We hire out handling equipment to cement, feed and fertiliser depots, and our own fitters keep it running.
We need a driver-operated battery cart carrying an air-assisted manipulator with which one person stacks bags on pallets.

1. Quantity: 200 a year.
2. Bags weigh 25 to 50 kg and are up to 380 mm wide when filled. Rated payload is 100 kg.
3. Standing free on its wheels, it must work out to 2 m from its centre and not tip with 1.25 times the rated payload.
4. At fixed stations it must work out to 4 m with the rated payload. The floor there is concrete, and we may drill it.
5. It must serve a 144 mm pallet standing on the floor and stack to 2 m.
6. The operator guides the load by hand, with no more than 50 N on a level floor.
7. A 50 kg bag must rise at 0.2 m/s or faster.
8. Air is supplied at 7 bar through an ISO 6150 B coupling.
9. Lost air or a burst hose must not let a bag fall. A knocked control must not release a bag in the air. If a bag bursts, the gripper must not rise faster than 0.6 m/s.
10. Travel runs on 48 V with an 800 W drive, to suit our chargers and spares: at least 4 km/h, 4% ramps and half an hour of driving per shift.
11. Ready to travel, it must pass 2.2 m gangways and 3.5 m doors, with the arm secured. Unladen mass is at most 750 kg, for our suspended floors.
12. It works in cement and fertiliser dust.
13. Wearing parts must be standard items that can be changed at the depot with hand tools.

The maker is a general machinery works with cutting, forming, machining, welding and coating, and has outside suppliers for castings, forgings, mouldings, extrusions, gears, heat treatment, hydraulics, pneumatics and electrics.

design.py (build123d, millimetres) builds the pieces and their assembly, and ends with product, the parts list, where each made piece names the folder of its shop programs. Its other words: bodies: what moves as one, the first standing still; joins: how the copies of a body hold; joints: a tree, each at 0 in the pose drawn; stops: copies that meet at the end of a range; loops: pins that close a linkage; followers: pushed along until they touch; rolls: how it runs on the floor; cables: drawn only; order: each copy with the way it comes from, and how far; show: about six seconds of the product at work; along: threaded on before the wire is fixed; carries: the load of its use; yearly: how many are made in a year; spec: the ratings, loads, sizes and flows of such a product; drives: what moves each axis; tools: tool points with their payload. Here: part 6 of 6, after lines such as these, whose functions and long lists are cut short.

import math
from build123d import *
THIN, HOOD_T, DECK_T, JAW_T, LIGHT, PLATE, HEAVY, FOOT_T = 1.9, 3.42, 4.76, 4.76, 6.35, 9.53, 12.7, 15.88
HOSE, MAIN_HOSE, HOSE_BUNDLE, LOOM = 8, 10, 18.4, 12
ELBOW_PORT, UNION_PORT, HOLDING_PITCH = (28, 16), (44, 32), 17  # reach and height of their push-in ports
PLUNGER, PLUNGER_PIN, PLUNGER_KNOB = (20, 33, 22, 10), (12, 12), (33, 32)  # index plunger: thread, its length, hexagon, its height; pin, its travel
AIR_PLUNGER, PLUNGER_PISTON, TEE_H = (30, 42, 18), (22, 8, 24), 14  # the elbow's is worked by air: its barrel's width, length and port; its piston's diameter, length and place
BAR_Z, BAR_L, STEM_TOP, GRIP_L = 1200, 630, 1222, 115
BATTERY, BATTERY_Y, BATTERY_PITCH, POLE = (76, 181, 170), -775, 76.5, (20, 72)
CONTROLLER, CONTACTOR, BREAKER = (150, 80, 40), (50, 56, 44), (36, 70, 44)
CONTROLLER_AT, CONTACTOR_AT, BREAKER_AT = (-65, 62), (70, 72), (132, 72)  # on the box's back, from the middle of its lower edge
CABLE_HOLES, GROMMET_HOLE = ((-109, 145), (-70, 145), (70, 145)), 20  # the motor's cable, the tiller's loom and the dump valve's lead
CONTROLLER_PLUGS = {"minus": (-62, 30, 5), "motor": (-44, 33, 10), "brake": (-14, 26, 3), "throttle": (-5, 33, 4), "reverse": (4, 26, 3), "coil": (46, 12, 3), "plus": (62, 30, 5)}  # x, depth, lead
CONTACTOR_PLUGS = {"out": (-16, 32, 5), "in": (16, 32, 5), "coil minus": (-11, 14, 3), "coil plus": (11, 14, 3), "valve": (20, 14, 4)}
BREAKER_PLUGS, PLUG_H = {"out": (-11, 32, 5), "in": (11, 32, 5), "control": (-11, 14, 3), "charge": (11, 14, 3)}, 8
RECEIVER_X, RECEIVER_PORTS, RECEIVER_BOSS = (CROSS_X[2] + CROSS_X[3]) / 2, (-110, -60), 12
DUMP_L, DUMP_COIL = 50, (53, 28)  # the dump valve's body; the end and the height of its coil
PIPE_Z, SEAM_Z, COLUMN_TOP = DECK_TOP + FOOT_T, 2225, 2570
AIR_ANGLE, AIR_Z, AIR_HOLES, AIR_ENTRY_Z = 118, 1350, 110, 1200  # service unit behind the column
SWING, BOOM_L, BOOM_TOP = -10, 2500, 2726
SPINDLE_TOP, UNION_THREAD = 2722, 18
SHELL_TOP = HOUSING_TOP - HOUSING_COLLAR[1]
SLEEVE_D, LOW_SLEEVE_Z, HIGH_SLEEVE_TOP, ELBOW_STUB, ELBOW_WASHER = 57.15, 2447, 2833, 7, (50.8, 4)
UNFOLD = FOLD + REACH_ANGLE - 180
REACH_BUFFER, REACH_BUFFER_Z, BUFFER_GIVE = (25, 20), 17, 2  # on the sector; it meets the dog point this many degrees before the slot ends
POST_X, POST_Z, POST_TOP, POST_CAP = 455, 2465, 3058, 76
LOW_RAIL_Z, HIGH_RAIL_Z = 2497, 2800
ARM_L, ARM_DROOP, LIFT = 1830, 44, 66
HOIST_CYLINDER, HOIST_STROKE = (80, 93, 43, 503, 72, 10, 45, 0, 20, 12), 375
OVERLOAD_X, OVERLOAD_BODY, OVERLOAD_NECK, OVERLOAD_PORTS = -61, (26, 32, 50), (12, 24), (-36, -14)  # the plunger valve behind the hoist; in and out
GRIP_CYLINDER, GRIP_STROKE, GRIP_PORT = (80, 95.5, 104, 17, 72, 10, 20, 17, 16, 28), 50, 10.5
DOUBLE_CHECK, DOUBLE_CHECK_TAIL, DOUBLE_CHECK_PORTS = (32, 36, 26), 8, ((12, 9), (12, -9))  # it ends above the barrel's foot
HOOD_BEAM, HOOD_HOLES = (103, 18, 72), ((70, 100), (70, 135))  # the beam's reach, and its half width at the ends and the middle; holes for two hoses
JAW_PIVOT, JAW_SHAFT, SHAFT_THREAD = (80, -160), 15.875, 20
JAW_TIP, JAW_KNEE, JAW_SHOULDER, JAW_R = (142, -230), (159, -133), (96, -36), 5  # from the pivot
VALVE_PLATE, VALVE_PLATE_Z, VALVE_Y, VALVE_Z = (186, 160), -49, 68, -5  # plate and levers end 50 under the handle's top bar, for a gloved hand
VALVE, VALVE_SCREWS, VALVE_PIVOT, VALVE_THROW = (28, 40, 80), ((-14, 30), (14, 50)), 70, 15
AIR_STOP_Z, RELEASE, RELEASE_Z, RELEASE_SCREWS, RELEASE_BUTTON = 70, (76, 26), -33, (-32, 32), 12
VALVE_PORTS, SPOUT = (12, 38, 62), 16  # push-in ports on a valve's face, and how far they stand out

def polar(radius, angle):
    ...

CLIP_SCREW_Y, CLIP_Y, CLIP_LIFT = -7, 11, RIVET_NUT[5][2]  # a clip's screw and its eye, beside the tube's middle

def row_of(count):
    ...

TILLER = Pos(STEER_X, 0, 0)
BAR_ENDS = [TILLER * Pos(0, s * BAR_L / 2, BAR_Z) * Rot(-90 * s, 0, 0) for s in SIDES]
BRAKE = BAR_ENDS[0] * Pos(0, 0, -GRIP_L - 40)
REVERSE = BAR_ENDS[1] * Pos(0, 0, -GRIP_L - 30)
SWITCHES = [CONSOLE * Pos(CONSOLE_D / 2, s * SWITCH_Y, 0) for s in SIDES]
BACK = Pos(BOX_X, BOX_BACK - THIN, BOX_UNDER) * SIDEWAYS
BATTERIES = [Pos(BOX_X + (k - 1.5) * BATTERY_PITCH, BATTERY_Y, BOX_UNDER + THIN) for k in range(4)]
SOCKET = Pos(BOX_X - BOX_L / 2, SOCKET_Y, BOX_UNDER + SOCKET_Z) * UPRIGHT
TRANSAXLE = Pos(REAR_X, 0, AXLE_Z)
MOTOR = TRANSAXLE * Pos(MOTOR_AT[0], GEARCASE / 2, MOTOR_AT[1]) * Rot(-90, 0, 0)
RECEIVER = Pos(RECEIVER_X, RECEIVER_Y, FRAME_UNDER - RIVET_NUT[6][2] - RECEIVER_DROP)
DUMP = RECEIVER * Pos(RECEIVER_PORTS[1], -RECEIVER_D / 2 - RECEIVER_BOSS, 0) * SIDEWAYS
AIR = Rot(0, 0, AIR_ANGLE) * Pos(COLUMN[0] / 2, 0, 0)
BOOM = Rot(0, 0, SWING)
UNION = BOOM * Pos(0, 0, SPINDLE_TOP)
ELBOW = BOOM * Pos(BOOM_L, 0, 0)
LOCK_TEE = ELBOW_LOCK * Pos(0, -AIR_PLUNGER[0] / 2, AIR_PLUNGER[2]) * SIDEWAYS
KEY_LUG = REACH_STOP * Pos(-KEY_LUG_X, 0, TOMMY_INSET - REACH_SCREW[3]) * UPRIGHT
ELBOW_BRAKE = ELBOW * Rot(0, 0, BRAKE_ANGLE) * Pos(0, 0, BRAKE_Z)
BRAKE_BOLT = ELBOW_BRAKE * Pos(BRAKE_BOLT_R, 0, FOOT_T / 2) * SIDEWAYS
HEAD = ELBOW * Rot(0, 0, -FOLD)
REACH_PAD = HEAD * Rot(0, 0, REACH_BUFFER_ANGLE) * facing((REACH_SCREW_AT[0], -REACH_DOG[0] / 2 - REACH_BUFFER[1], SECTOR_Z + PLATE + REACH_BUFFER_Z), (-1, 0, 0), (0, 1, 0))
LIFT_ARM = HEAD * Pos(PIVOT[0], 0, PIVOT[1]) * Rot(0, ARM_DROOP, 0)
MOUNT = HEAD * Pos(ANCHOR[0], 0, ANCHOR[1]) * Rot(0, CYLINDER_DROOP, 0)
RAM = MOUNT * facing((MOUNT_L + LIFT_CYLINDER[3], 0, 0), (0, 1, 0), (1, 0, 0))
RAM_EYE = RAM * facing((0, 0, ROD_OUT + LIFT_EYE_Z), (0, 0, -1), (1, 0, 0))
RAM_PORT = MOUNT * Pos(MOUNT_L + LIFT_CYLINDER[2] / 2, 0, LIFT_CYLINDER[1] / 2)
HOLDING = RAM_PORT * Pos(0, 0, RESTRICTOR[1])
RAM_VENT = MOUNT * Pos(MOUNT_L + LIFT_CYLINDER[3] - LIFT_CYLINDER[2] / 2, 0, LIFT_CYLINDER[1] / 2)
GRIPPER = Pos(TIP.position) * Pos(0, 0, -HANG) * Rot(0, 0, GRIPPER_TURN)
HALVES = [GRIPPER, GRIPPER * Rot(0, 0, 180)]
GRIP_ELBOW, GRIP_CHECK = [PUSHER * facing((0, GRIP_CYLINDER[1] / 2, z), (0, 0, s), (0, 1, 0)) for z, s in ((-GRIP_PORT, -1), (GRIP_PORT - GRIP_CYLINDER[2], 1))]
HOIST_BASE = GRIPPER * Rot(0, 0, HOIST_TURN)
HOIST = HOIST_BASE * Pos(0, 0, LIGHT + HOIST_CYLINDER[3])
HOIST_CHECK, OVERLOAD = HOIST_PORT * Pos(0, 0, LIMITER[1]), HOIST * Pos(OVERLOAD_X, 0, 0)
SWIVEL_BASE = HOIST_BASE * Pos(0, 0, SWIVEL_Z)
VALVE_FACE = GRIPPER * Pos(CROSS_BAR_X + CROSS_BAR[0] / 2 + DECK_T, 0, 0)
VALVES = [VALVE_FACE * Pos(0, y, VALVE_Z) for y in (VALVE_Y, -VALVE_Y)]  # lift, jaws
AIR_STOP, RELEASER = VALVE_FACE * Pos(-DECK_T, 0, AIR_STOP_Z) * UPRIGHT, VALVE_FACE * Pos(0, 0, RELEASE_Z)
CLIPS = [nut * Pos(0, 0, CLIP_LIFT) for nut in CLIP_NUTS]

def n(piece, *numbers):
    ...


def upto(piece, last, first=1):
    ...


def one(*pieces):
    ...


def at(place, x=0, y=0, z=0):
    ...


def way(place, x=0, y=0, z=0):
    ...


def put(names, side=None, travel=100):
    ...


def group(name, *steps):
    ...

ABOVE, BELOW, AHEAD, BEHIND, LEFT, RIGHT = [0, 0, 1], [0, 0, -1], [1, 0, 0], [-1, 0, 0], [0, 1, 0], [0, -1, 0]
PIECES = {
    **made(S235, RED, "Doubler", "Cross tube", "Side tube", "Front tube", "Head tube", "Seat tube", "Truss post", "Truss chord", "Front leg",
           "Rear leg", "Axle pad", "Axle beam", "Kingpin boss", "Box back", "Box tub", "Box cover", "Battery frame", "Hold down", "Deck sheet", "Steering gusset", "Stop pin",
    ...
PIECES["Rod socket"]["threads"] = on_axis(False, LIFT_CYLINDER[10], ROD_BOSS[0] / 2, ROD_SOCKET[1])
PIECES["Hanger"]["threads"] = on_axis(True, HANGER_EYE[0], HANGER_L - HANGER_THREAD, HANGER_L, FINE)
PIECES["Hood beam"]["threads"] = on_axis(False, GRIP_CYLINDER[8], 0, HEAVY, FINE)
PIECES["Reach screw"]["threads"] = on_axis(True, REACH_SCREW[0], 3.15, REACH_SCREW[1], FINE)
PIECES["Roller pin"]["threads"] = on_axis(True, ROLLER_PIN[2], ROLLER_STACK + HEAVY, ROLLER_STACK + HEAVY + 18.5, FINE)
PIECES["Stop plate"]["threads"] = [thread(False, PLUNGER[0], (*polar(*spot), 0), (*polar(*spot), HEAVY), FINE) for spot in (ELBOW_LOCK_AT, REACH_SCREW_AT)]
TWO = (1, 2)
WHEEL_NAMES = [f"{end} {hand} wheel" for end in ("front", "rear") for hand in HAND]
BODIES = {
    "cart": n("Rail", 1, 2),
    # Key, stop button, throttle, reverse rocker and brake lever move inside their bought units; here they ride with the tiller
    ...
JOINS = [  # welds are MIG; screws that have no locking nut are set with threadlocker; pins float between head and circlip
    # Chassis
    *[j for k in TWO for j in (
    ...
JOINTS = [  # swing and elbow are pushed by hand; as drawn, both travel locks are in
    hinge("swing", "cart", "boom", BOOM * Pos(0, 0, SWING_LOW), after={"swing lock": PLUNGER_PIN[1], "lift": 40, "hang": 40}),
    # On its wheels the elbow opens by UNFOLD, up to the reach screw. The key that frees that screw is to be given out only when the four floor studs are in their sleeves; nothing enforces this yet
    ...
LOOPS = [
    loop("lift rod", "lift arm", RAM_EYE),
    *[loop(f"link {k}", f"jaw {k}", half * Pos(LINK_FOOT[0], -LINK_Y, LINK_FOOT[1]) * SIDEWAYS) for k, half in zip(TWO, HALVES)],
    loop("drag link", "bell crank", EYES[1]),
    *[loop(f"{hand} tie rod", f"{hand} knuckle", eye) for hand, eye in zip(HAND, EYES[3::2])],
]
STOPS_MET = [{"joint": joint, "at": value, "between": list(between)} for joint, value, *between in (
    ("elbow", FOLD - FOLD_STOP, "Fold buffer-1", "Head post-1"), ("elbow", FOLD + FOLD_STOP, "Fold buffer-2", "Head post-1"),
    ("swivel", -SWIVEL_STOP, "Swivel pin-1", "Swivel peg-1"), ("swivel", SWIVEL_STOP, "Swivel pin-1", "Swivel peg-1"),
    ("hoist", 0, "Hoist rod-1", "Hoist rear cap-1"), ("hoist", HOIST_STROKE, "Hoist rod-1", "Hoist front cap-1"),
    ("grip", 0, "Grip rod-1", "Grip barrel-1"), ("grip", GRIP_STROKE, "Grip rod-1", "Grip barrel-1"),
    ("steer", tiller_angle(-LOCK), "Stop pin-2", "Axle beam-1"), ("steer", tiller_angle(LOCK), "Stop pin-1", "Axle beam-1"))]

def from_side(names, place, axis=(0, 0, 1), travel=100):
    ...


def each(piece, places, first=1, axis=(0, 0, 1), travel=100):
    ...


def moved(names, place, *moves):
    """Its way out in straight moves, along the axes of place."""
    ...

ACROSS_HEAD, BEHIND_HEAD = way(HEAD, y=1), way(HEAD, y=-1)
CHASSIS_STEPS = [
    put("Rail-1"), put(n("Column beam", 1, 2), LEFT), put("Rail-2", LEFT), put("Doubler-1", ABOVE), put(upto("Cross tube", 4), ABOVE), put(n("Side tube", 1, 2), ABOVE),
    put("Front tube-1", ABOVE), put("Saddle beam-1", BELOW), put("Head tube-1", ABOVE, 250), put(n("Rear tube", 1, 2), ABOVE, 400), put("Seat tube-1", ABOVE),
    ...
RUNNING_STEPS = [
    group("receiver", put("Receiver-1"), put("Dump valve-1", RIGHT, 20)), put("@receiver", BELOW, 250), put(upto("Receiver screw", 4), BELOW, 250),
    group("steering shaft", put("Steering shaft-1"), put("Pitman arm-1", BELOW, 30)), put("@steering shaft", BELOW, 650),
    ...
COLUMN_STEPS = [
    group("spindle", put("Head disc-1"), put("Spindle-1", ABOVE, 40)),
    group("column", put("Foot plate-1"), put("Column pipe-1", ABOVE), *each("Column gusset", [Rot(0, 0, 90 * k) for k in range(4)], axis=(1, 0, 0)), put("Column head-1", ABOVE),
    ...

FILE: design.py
ARM_STEPS = [
    group("brake", put("Brake collar-1"), put("Brake lining-1", ABOVE, 20)),
    group("head frame", put("Head post-1"), put("Post cap-1", ABOVE), from_side(n("Head rail", 1, 2), HEAD, (-1, 0, 0)), from_side(one("Lower sleeve", "Upper sleeve"), HEAD, (-1, 0, 0)),
          put("Sector-1", BELOW, 30), put("Buffer lug-1", ABOVE, 40), put("Head strut-1", ACROSS_HEAD),
          *[put(f"{piece}-{k}", side) for piece in ("Pivot lug", "Anchor pad", "Anchor lug") for k, side in zip(TWO, (BEHIND_HEAD, ACROSS_HEAD))],
          from_side("Reach buffer-1", REACH_PAD, travel=15), put("@brake", ABOVE, 30)),
    from_side("@head frame", ELBOW_BRAKE, (-1, 0, 0), 250), put("Elbow pin-1", BELOW, 420), put("Elbow washer-1", ABOVE, 30), put("Elbow nut-1", ABOVE, 30), put("Set screw-1", BEHIND_HEAD, 20),
    *[from_side(name, BRAKE_BOLT, travel=90) for name in ("Brake washer-1", "Brake spring-1", "Brake washer-2", "Brake bolt-1")], from_side("Brake nut-1", BRAKE_BOLT, (0, 0, -1), 30),
    put("Reach screw-1", BELOW, 70), from_side(one("Reach lock", "Reach lock pin"), KEY_LUG, travel=40),
    group("elbow lock", put(one("Elbow lock", "Elbow lock pin")), put("Thin nut 20-1", ABOVE, 50)), put("@elbow lock", BELOW, 50), from_side("Lock tee-1", LOCK_TEE, travel=20),
    group("lift arm", put("Arm tube-1"), put("Arm boss-1", ACROSS_HEAD), put(one("Arm lug", "Tip cheek"), BEHIND_HEAD), put(["Arm lug-2", "Tip cheek-2"], ACROSS_HEAD),
          put("Bush 25-1", ACROSS_HEAD, 30), put("Bush 25-2", BEHIND_HEAD, 30), from_side("Beam plug-3", LIFT_ARM, (-1, 0, 0), 20), from_side("Beam plug-4", LIFT_ARM, (1, 0, 0), 90)),
    from_side("@lift arm", HEAD, (1, 0, 0)), put("Pivot pin-1", ACROSS_HEAD), put("Circlip 25-1", BEHIND_HEAD, 20),
    group("rod eye", put("Rod boss-1"), from_side("Rod socket-1", RAM_EYE, (1, 0, 0), 30), put("Bush 16-5", BEHIND_HEAD, 20), put("Bush 16-6", ACROSS_HEAD, 20)),
    group("lift cylinder", put(one("Lift barrel", "Lift front cap", "Lift rear cap", "Lift rod")), from_side("Rear mount-1", MOUNT, (-1, 0, 0), 20),
          from_side(upto("Mount screw", 4), MOUNT, (-1, 0, 0), 40), from_side("Lift restrictor-1", RAM_PORT, travel=20),
          from_side("Holding valve-1", HOLDING, travel=20), from_side("Lift silencer-1", RAM_VENT, travel=20),
          from_side("Damper plate-1", RAM, (-1, 0, 0)), from_side(n("Mount screw", 5, 6), RAM, travel=40), from_side(one("Damper", "Damper rod"), RAM, (0, 0, -1), 130),
          from_side(n("Rod nut", 1, 2), RAM, travel=120), from_side("Damper arm-1", RAM, travel=60), from_side("Damper nut-1", RAM, travel=30), from_side("@rod eye", RAM, travel=50)),
    from_side("@lift cylinder", MOUNT, (0.1, 0, -1), 150), put("Anchor pin-1", ACROSS_HEAD), put("Circlip 25-2", BEHIND_HEAD, 20),
    put("Arm pin-1", ACROSS_HEAD, 70), put("Circlip 16-1", BEHIND_HEAD, 20),
]
GRIPPER_STEPS = [
    group("hanger", put("Hanger-1"), put("Thrust race-1", ABOVE, 300)),  # the hanger stands on its head while a sleeve presses the bearing's shaft washer on
    group("swivel", put("Swivel housing-1"), put("Bush 20-7", ABOVE, 30), put("Swivel peg-1", ABOVE, 30), put("Thrust seat-1", BELOW, 40), put("@hanger", BELOW, 300),
          from_side("Swivel pin-1", SWIVEL_BASE, (0, 1, 0), 40), put("Thin nut 16-1", ABOVE, 50), put(one("Hanger eye", "Hanger ball"), ABOVE, 40)),
    *[group(f"jaw {k}", put(f"Jaw-{k}"), from_side(f"Jaw hub-{k}", half, (-1, 0, 0), 30), from_side(f"Jaw lug-{k}", half, travel=40), from_side(f"Bush 16-{2 * k - 1}", half, (0, 1, 0), 20),
            from_side(f"Bush 16-{2 * k}", half, (0, -1, 0), 20), from_side(f"Jaw shaft-{k}", half, (0, 1, 0), 400)) for k, half in zip(TWO, HALVES)],
    group("grip cylinder", put(one("Grip barrel", "Grip rod")), from_side(one("Grip check", "Grip throttle"), GRIPPER, (0, 1, 0), 20)),
    group("jaws", put("Crosshead-1"), put("@grip cylinder", BELOW, 80), put(upto("Crosshead screw", 4), ABOVE, 40), put("Thin nut 16-2", ABOVE, 30),
          *each("Jaw link", HALVES, axis=(0, -1, 0), travel=20), *each("Link screw", HALVES, axis=(0, -1, 0), travel=30),
          *[from_side(f"@jaw {k}", half, (1, 0, -1), 100) for k, half in zip(TWO, HALVES)], *each("Link screw", HALVES, 3, (0, -1, 0), 30)),
    group("hoist", put(one("Hoist barrel", "Hoist front cap", "Hoist rear cap", "Hoist rod")), from_side("Overload plate-1", HOIST, (-1, 0, 0), 40),
          put(n("Overload screw", 1, 2), ABOVE, 30) | {"aside": {"Hoist rod-1": [0, 0, HOIST_STROKE]}},  # with the rods drawn out
          put(one("Overload valve", "Overload plunger"), BELOW, 50), put("Overload nut-1", ABOVE, 50),
          from_side(one("Hoist limiter", "Hoist silencer"), HOIST, (0, 1, 0), 20), from_side("Hoist check-1", HOIST, (0, 1, 0), 20)),
    group("gripper", put("Hood-1"), *each("Hood end", HALVES, axis=(0, -1, 0), travel=20), put("Cylinder seat-1", ABOVE, 20), put(["Hood beam-1", *n("Guide bar", 1, 2)], BELOW, 200),
          put(upto("Guard lug", 4), BELOW, 30), from_side("Handle-1", GRIPPER, (-1, 0, 0), 150), from_side("Cross bar-1", GRIPPER, (1, 0, 0), 40), from_side("Valve plate-1", GRIPPER, (1, 0, 0), 20),
          from_side(n("Handle plug", 1, 2), GRIPPER, (1, 0, 0), 20), put(n("Hood grommet", 1, 2), ABOVE, 20),
          put("@hoist", ABOVE), put(upto("Hoist screw", 4), BELOW, 250),
          put("@jaws", BELOW, 250),  # the piston rod is turned into the hood's beam by its flats
          from_side(n("Shaft screw", 1, 4), GRIPPER, (0, 1, 0), 30), from_side(n("Shaft screw", 2, 3), GRIPPER, (0, -1, 0), 30),
          put("Guard-1", BELOW, 250), put(upto("Guard screw", 4), BELOW, 20),
          put("@swivel", ABOVE, 20), from_side("Striker-1", HOIST, (-1, 0, 0), 40), put(upto("Cylinder screw", 4), ABOVE, 40),
          from_side("Air stop head-1", GRIPPER, (-1, 0, 0), 30), moved("Release valve-1", GRIPPER, (20, 0, 0), (0, -280, 0)),
          *[from_side(names, GRIPPER, (1, 0, 0), 50) for names in ("Air stop valve-1", one("Lift valve", "Lift lever"), one("Jaw valve", "Jaw lever"), upto("Valve screw", 6))]),
    from_side("@gripper", HEAD, (1, 0, 0), 60), from_side(n("Tip spacer", 1, 2), HEAD, (1, 0, 0), 60), put("Arm pin-2", ACROSS_HEAD, 70), put("Circlip 16-2", BEHIND_HEAD, 20),
    *each("Rivet nut 5", CLIPS[:7], travel=20), *each("Hose clip", CLIPS[:4], travel=20), *each("Bundle clip", CLIPS[4:7], travel=20), *each("Loom clip", CLIPS[7:], travel=20),
    *each("Clip screw", CLIPS, travel=25),
]


# ---- Hoses and wires: each row of a run is (point, heading) in its frame

def run(body, frame, *rows):
    return [[body, at(frame, *point), way(frame, *heading)] for point, heading in rows]


def cable(d, finish, *runs):
    return {"d": d, "finish": finish, "through": [spot for part in runs for spot in part]}


def u_turn(start, end, ahead):
    """Rows round a half circle that leaves start along ahead."""
    middle, across = (Vector(*start) + Vector(*end)) / 2, (Vector(*start) - Vector(*end)) / 2
    out = Vector(*ahead) * across.length
    return [(middle + across * c + out * s, out * c - across * s) for c, s in (polar(1, a) for a in range(0, 181, 45))]


def clipped(body, clips, bore, ahead=1, y=0, z=0):
    """Straight through each clip's eye."""
    return [spot for clip in clips for spot in run(body, clip, *[((ahead * x, CLIP_Y - CLIP_SCREW_Y + y, bore / 2 + 1.7 + z), (ahead, 0, 0)) for x in (-25, 25)])]


def down_the_arm(y, z, side):
    """One of the three hoses from the arm's first clip, past the hanger, to the top of its slack loop."""
    return [*clipped("lift arm", CLIPS[4:7], HOSE_BUNDLE, 1, y, z),
            *run("lift arm", LIFT_ARM, ((ARM_L - 55, y - 22, 48 + z), (1, -0.7, -0.1)), ((ARM_L - 5 + 1.5 * z, 1.5 * y - 56, -10), (0.4, -0.15, -1))),
            *run("hanger", HOIST_BASE, ((side, 150, 660), (0, 0.5, -1)))]


def plugged(body, frame, point, heading, straight=30):
    """A hose's end 8 deep in the push-in port whose foot is at point, and the straight that follows."""
    return run(body, frame, *[(Vector(*point) + Vector(*heading) * d, heading) for d in (SPOUT - 8, SPOUT - 8 + straight)])


def hand_port(k, port, straight=30):
    return plugged("gripper", VALVES[k], (VALVE[0], 0, VALVE_PORTS[port]), PX, straight)


def release_port(k, straight=14):
    return plugged("gripper", RELEASER, (VALVE[0], row_of(3)[k], 0), PX, straight)


def check_port(body, frame, lines, k, straight=14):
    return plugged(body, frame, (16, row_of(lines)[k], 13), PX, straight)


def into_the_hood(k, *rows):
    """Down through a grommet, and in a bow that leaves slack for the crosshead's stroke, to the jaws' check valve."""
    return [*run("gripper", GRIPPER, *[((*HOOD_HOLES[k], z), MZ) for z in (8, -12)], rows[0]), *run("crosshead", GRIPPER, *rows[1:]),
            *back(plugged("crosshead", GRIP_CHECK, (*DOUBLE_CHECK_PORTS[k], DOUBLE_CHECK[2]), PZ, 12))]


def overload_port(k, straight=14):
    return plugged("gripper", OVERLOAD, (0, OVERLOAD_BODY[1] / 2, OVERLOAD_PORTS[k]), PY, straight)


def through_port(k, straight=14):
    return plugged("gripper", HOIST_CHECK, (0, row_of(3)[k], 24), PZ, straight)


def tee_port(side):
    return plugged("boom", LOCK_TEE, (6 * side, 0, TEE_H), (side, 0, 0), 14)

def harness(k):
    """Wire k of the five in the loom: through the box's back, under the deck, and up behind the tiller."""
    def bundled(*rows):
        return [(Vector(*point) + Vector(1, 1, 1).cross(Vector(*heading)).normalized().rotate(Axis((0, 0, 0), heading), 72 * k) * 3.5, heading) for point, heading in rows]

    eye = at(CLIPS[7], y=CLIP_Y - CLIP_SCREW_Y, z=LOOM / 2 + 1.7)[1:]
    return [*run("cart", BACK * Pos(*CABLE_HOLES[1], 0), *bundled(((0, 0, 8), MZ), ((0, 0, -70), MZ))),
            *run("cart", Location(), *bundled(((-410, -400, 400), PY), ((-430, -60, 408), PY), ((-520, *eye), MX), ((-985, *eye), MX), ((-1020, eye[0], 448), PZ), ((-1005, 26, 560), PZ),
                                              ((-1005, 26, 740), PZ))),
            *run("tiller", TILLER, *bundled(((-34, 34, 860), PZ), ((-17, 24, 980), PZ), ((-17, 24, 1050), PZ)))]


def terminal(case, name):
    """A plug on top of a unit in the battery box, and the way its lead leaves it."""
    place, size, plugs = case
    x, z, _ = plugs[name]
    return run("cart", BACK * Pos(*place, 0), *[((x, size[1] / 2 + PLUG_H + y, z), PY) for y in (0, 6)])


def pole(k, plus, x=0):
    return run("cart", BATTERIES[k] * Rot(0, 0, 180 * k), ((POLE[0] + x, -POLE[1] if plus else POLE[1], BATTERY[2] + 8), PZ))


def contact(k, y):
    return run("tiller", SWITCHES[k], *[((0, y, -THIN - 40 - z), MZ) for z in (0, 15)])


def back(spots):
    return [[body, point, [-v for v in heading]] for body, point, heading in spots[::-1]]


def bridge(first, second, rise):
    """A lead that arches from one terminal to another."""
    (body, a, up), (_, b, _) = first[-1], second[-1]
    top = (Vector(*a) + Vector(*b)) / 2 + Vector(*up) * rise
    return [*first, [body, list(top), list((Vector(*b) - Vector(*a)).normalized())], *back(second)]


PX, MX, PY, MY, PZ, MZ = (1, 0, 0), (-1, 0, 0), (0, 1, 0), (0, -1, 0), (0, 0, 1), (0, 0, -1)
BLUE, ORANGE, CLEAR_HOSE, PLUS, MINUS = "#2f5fb0 plastic", "#e8803a plastic", "#a9bdd4 plastic", "red plastic", "black plastic"
CTRL, COIL, FUSE = (CONTROLLER_AT, CONTROLLER, CONTROLLER_PLUGS), (CONTACTOR_AT, CONTACTOR, CONTACTOR_PLUGS), (BREAKER_AT, BREAKER, BREAKER_PLUGS)
HOSES = [
    cable(MAIN_HOSE, BLUE, run("cart", AIR, ((38, 38, AIR_Z - 28), MZ), ((45, 6, AIR_ENTRY_Z + 42), (0, -0.3, -1)),
                                ((3, 0, AIR_ENTRY_Z), MX), ((-12, 0, AIR_ENTRY_Z), MX), ((-60, 0, AIR_ENTRY_Z - 60), MZ)),
          run("cart", Location(), ((0, 10, 560), MZ), ((0, 10, 430), MZ), ((130, 70, 324), PX), ((300, 80, 324), PX)),
          run("cart", RECEIVER, ((RECEIVER_PORTS[0], -140, 0), PY), ((RECEIVER_PORTS[0], -98, 0), PY))),
    cable(MAIN_HOSE, BLUE, plugged("cart", DUMP, (0, 0, DUMP_L), PZ),
          run("cart", Location(), ((310, -10, 324), MX), ((130, -10, 324), MX), ((0, -10, 430), PZ), ((0, -10, 560), PZ), ((0, 0, SEAM_Z), PZ), ((0, 0, SPINDLE_TOP), PZ))),
    cable(HOSE, BLUE, run("boom", UNION, ((UNION_PORT[0] - 8, 0, UNION_PORT[1]), PX), ((UNION_PORT[0] + 20, 0, UNION_PORT[1]), PX)),
          clipped("boom", CLIPS[:1], HOSE + 0.4), run("boom", BOOM, ((780, CLIP_Y, BOOM_TOP + 24), PX)), clipped("boom", CLIPS[1:3], HOSE + 0.4),
          run("boom", ELBOW, ((-225, 60, BOOM_TOP + 4), (0.8, 1, -0.3)), ((-150, 98, BOOM_TOP - 24), PX)), back(tee_port(-1))),
    cable(HOSE, BLUE, tee_port(1), run("boom", ELBOW, ((34, 86, BOOM_TOP - 12), (1, -0.6, 0.7)), ((54, 56, SHELL_TOP + 6), (0, -0.6, 1))),  # round the stop plate
          run("head frame", HEAD, ((-44, 0, HIGH_RAIL_Z + 25), (0.3, 0, 1)), ((10, CLIP_Y, HIGH_SLEEVE_TOP + 38), (1, 0, 0.2))),
          clipped("head frame", CLIPS[3:4], HOSE + 0.4), run("head frame", HEAD, ((POST_X - 65, CLIP_Y, POST_TOP + 15), (0.6, 0, 1)), ((POST_X + 15, CLIP_Y, POST_TOP + 88), PX)),
          run("lift arm", LIFT_ARM, ((30, CLIP_Y, 62), (1, 0, -0.3)), ((220, CLIP_Y, 40), PX)), down_the_arm(0, -4.8, 0),
          run("gripper", HOIST_BASE, ((-10, 185, 480), MZ), ((-28, 200, 200), MZ), ((-85, 150, 70), (-0.9, -1, 0)),  # slack for the hoist and the swivel
              ((-125, 90, 160), PZ), ((-100, 35, 235), (0.4, -1, 0)), ((-82, -15, 160), MZ)), back(plugged("gripper", AIR_STOP, (0, 0, -DECK_T - VALVE[0]), MZ))),
    *[cable(HOSE, BLUE, plugged("gripper", AIR_STOP, (VALVE_Z + VALVE_PORTS[1] - AIR_STOP_Z, s * 10, -DECK_T - VALVE[0] / 2), (0, s, 0))[:1],
            back(plugged("gripper", valve, (VALVE[0] / 2, -s * VALVE[1] / 2, VALVE_PORTS[1]), (0, -s, 0))[:1])) for valve, s in zip(VALVES, (1, -1))],
    # The lift's pilot and its line: from the lift valve to the hoist's check, and on up the arm, the line by way of the overload valve. The third hose brings the hoist's pressure to the release valve,
    # through an orifice: if it bursts, the gripper sinks at 10 mm a second
    *[cable(HOSE, colour, check_port("gripper", HOIST_CHECK, 3, k),
            run("gripper", HOIST_BASE, ((42 + 4 * k, 70 + 10 * k, 405 - 10 * k), (1, -0.5, -1)), ((60 + 10 * k, -10, 335), (0, -1, -1)), ((25 + 10 * k, -90 - 6 * k, 230), (-0.6, -0.3, -1))),
            run("gripper", GRIPPER, row), back(end))
      for k, colour, row, end in ((0, BLUE, ((-140, 48, 110), (-0.4, 0.5, -1)), hand_port(0, 2, 20)), (1, BLUE, ((-150, 38, 65), (-0.2, 0.4, -1)), hand_port(0, 0, 20)),
                                  (2, CLEAR_HOSE, ((-160, 15, 25), (-0.2, 0.1, -1)), release_port(2)))],
    *[cable(HOSE, CLEAR_HOSE, check_port("lift cylinder", HOLDING, 2, 1 - k, 76), run("lift cylinder", HOLDING, ((170, y - 30, 85), PZ), ((40, y - 55, 175), (-1, 0, 0.6))),  # slack for the whole lift
            run("lift arm", LIFT_ARM, ((265, y - 55, 0), (-0.3, 0, 1)), ((285, y - 35, 95), (0.5, 0.3, 1)), ((370, y - 10, 138), PX), ((510, CLIP_Y + side, 52), (1, 0, -0.25))),
            down_the_arm(side, 2.4, 4 * side), run("hoist rod", HOIST_BASE, ((0.7 * x, 235, 480), MZ)),
            run("gripper", HOIST_BASE, *u_turn((0.7 * x, 235, low), (x, 165, low), MZ), ((x, 165, 435), PZ)), back(port))  # slack for the hoist and the swivel
      for k, y, side, x, low, port in ((0, HOLDING_PITCH, 4.2, HOLDING_PITCH, 270, through_port(0)), (1, 0, -4.2, OVERLOAD_X, 300, overload_port(1, 60)))],
    cable(HOSE, BLUE, through_port(1)[:1], run("gripper", HOIST, *u_turn((0, 110, -HOIST_CYLINDER[2] / 2), (OVERLOAD_X, 110, OVERLOAD_PORTS[0]), PY)), back(overload_port(0))),
    # The jaws: the line that shuts them, and the one that opens them by way of the release valve
    cable(HOSE, ORANGE, hand_port(1, 2, 40), run("gripper", GRIPPER, ((20, -78, 58), PX), ((105, -5, 58), PY), ((78, 62, 50), (-0.3, 1, -0.4))),
          into_the_hood(0, ((88, 116, -62), (-0.1, 0.6, -1)), ((46, 146, -112), (-1, 0, -0.4)))),
    cable(HOSE, BLUE, hand_port(1, 0)[:1], run("gripper", VALVE_FACE, *u_turn((54, -VALVE_Y, VALVE_Z + VALVE_PORTS[0]), (54, row_of(3)[0], RELEASE_Z), PX)), back(release_port(0)[:1])),
    cable(HOSE, BLUE, release_port(1), run("gripper", GRIPPER, ((-165, 25, -12), (1, 1, 0.8)), ((-100, 105, 28), (1, 0.8, 0.2)), ((20, 135, 54), PX)),
          into_the_hood(1, ((82, 158, -85), (-0.1, 0.2, -1)), ((30, 160, -128), (-1, -0.3, -0.1)))),
    cable(HOSE, BLUE, plugged("crosshead", GRIP_CHECK, (DOUBLE_CHECK[0] - DOUBLE_CHECK_TAIL, 0, ELBOW_PORT[1]), PX)[:1],
          back(plugged("crosshead", GRIP_ELBOW, (ELBOW_PORT[0] - SPOUT, 0, ELBOW_PORT[1]), PX)[:1])),
]
WIRES = [  # the cable ties between the clips are left out
    *[cable(5, PLUS, bridge(pole(k, True), pole(k + 1, False), 24)) for k in range(3)],
    cable(5, PLUS, bridge(pole(3, True), terminal(FUSE, "in"), 55)),
    cable(5, PLUS, bridge(terminal(FUSE, "out"), terminal(COIL, "in"), 22)),
    cable(5, PLUS, bridge(terminal(COIL, "out"), terminal(CTRL, "plus"), 28)),
    cable(5, MINUS, bridge(pole(0, False), terminal(CTRL, "minus"), 55)),
    cable(10, MINUS, terminal(CTRL, "motor")[:1], run("cart", BACK * Pos(*CABLE_HOLES[0], 0), ((0, 0, 0), MZ), ((0, 0, -70), MZ)),
          run("cart", Location(), ((-500, -130, 320), PY), ((-570, 90, 280), PY)),
          back(run("cart", MOTOR, ((76, 0, 162), PX), ((100, 0, 162), PX)))),
    cable(3, PLUS, terminal(FUSE, "control"), run("cart", BACK, ((40, 160, 26), MX), ((-45, 152, 30), MX)), harness(0), run("tiller", TILLER, ((22, 20, 1085), (1, -0.7, 0.6))), back(contact(0, -5))),
    cable(3, PLUS, bridge(contact(0, 5), contact(1, -5), 14)),
    cable(3, PLUS, terminal(COIL, "coil plus"), run("cart", BACK, ((40, 150, 18), MX), ((-45, 146, 24), MX)), harness(1), back(contact(1, 5))),
    cable(4, MINUS, terminal(COIL, "valve"), run("cart", BACK * Pos(*CABLE_HOLES[2], 0), ((0, 0, 0), MZ), ((0, 0, -70), MZ)),
          run("cart", Location(), ((-150, -400, 334), PX), ((430, -400, 334), PX), ((540, -290, 330), PY), ((540, 120, 324), PY)),
          back(run("cart", DUMP, *[((DUMP_COIL[0] + x, 0, DUMP_COIL[1]), PX) for x in (0, 15)]))),
    cable(3, MINUS, bridge(terminal(COIL, "coil minus"), terminal(CTRL, "coil"), 16)),
    cable(4, MINUS, terminal(CTRL, "throttle"), harness(2), run("tiller", TILLER, ((-28, -30, 1105), (0.1, -1, 0.1))), back(run("tiller", BAR_ENDS[0], ((0, -44, -GRIP_L - 14), MY)))),
    cable(3, MINUS, terminal(CTRL, "brake"), harness(3), run("tiller", TILLER, ((-25, -20, 1118), (0.4, -1, 0.2))), back(run("tiller", BRAKE, ((30, -7, 0), MY)))),
    cable(3, MINUS, terminal(CTRL, "reverse"), harness(4), run("tiller", TILLER, ((-20, 110, 1120), (0.2, 1, 0.3))), back(run("tiller", REVERSE, ((0, 22, 13), PY)))),
    *[cable(3, colour, run("cart", SOCKET, ((0, y, -16), MZ), ((0, y, -30), MZ)), run("cart", Location(), *rows), back(end))
      for colour, y, rows, end in ((PLUS, 3, [((-240, -700, 392), PX)], terminal(FUSE, "charge")), (MINUS, -3, [((-425, -735, 390), (1, 0.3, 0)), ((-405, -718, 378), MZ)], pole(0, False, 5)))],
    cable(5, MINUS, run("tiller", BRAKE, ((48, 0, -40), MZ)), run("tiller", TILLER, ((48, -92, 1150), (0, 0.1, -1)), ((0, -30, 1010), MZ), ((-30, -26, 860), MZ)),
          run("cart", Location(), ((-1006, -22, 740), MZ), ((-1016, -42, 470), MZ), ((-1030, -42, 380), MZ), ((-1030, 60, 300), (0.3, 1, -0.6))),
          run("cart", TRANSAXLE, ((-85, 110, 5), MZ))),  # brake cable
]

product = {
    "name": "Air-assisted bag-palletizing manipulator on a battery cart",
    "yearly": 200,
    "pieces": PIECES,
    "bodies": BODIES,
    "joins": JOINS,
    "joints": JOINTS,
    "loops": LOOPS,
    "stops": STOPS_MET,
    "followers": [{"joint": "overload plunger", "between": one("Overload plunger", "Striker"), "toward": 1}],
    "rolls": {"along": AHEAD, "wheels": [[name, f"Tyre-{k}"] for k, name in enumerate(WHEEL_NAMES, 1)]},
    "drives": [
        # At 7 and 8 bar with the arm level, where 100 kg asks most: 2,770 N m. The lever runs from 520 down to 395 at the top, where it gives 3,400 and 2,570 is asked
        {"joint": "lift", "by": one("Lift barrel", "Lift rod"), "rated": 4100, "peak": 4700, "speed": 12, "brake": True},  # its brake is the holding valve; its speed is with empty jaws
        {"joint": "hoist", "by": one("Hoist barrel", "Hoist rod"), "rated": 1530, "peak": 1530, "speed": 300, "brake": True},  # at its limiter's 3.5 bar; its brake is its check valve
        {"joint": "grip", "by": one("Grip rod", "Grip barrel"), "rated": 3510, "peak": 4020, "speed": GRIP_STROKE, "brake": True},  # 99 N m on each shut jaw; a 50 kg bag opens it with 24
        # One motor turns both wheels through the differential, and the brake is the driver's, with a parking latch
        *[{"joint": WHEEL_NAMES[k + 1], "by": ["Drive motor-1", f"Half shaft-{k}"], "rated": 53, "peak": 130, "speed": 385, "brake": True} for k in TWO],
    ],
    # On its wheels the reach screw keeps the gripper within 2.4 m of the column. There it takes 157 kg in the jaws to tip the cart to its worst side, and the air can pull 138 at most.
    "tools": [{"on": "Hood-1", "at": at(GRIPPER, z=JAW_PIVOT[1] + JAW_KNEE[1]), "payload_kg": 100}],
    "carries": [{"on": n("Jaw", 1, 2), "newtons": 1000}, {"on": ["Saddle-1"], "newtons": 1000}],
    # Air, 7 bar from a hose: plug, filter-regulator, check valve, lockable shut-off (it vents the receiver too), 10 l receiver, dump valve, up the column, rotary union,
    #   boom, the elbow lock's tee, the air stop at the handle, both hand valves. Hoses are 10 x 1 and 8 x 1. Every cylinder has a pilot-operated check on its port, so a burst hose or
    #   a stop drops nothing. Both hand valves spring back to an exhaust centre, so nothing moves when a stop is released or the key is turned.
    #   Lift valve: "up" fills the hoist's rod side through its limiter, and the lift's cap side through the overload valve, which is open only while the hoist is right in.
    #   At the limiter's 3.5 bar the hoist raises 110 kg, and from 126 to 138 kg it is drawn out: the overload valve shuts, and the arm stops rising, whatever the regulator is set to.
    #   "Down" only pilots both checks open: the arm sinks by its weight through throttles. The other side of each piston breathes through a silencer.
    #   The restrictor in the lift's port meters the air in: the cylinder holds only the pressure that its load asks, so the arm stops with the lever, and rises slower under load.
    #   When a bag bursts, the speed regulator beside the lift cylinder holds the arm to 0.4 to 0.5 m/s at the gripper. The hoist has no regulator yet, and passes 0.6.
    #   Jaw valve: two lines to the double check on the jaws' cylinder. The line that opens them passes the release valve, which is shut while the hoist holds more than 0.5 bar.
    #   A 25 kg bag in the air needs 1.4 bar, and 0.95 while it sinks against 200 N of seal drag. So the jaws open only when the bag is set down or the hoist is right out, which can
    #   be high above the floor: the hanger's valve against this is still missing. Empty jaws in the air are opened with both hands: the lever, and the release valve's button.
    # 48 V, 35 A peak, from four 12 V 20 Ah batteries in series: 40 A breaker, contactor, controller (6 mm2); the motor's three phases and Hall sensors in one cable.
    # 48 V, 3 A fuse: key switch and stop button in series feed the contactor's coil and the dump valve (5 W), so that either cuts travel and air; the charging socket has the same fuse.
    # 5 V, 50 mA, from the controller: twist throttle, reverse switch and the brake lever's cut-out, a cable each. The lever pulls both drum brakes by wire.
    "cables": [*HOSES, *WIRES],
    "order": CHASSIS_STEPS + RUNNING_STEPS + COLUMN_STEPS + ARM_STEPS + GRIPPER_STEPS,
    "show": [
        {"move": {"roll": 500, "steer": 16}, "seconds": 0.6},
        {"move": {"steer": 0, "swing lock": PLUNGER_PIN[1], "elbow lock": PLUNGER_PIN[1], "grip": GRIP_STROKE, "jaw lever": VALVE_THROW}, "seconds": 0.6},
        {"move": {"lift": 45, "hang": 45, "lift lever": VALVE_THROW, "jaw lever": 0}, "seconds": 0.9},
        {"move": {"elbow": UNFOLD - BUFFER_GIVE - 1, "swing": -70, "swivel": 90, "lift lever": 0}, "seconds": 1.3},
        {"move": {"lift": 0, "hang": 0, "lift lever": -VALVE_THROW}, "seconds": 0.8},
        {"move": {"hoist": 335}, "seconds": 0.5},
        {"move": {"grip": 0, "jaw lever": -VALVE_THROW, "lift lever": 0}, "seconds": 0.4},
        {"move": {"hoist": 0, "lift lever": VALVE_THROW, "jaw lever": 0}, "seconds": 0.4},
        {"move": {"lift": 35, "hang": 35, "elbow": 20, "swing": -30, "swivel": 0, "lift lever": 0}, "seconds": 0.9},
    ],
    "spec": {"grams": 550000,
             "volts": 48, "watts": 800,
             "work": [{"drive": "grip", "by": "fluid", "out": "jaw 1", "travel": 45, "newtons": 2 * 24000, "rated": 3510}],  # both jaws against a 50 kg bag
             "flows": [{"of": "air", "bar": 7, "in": at(UNION, z=8), "out": at(UNION, UNION_PORT[0] - 14, 0, UNION_PORT[1]), "bore": 5}]},
}
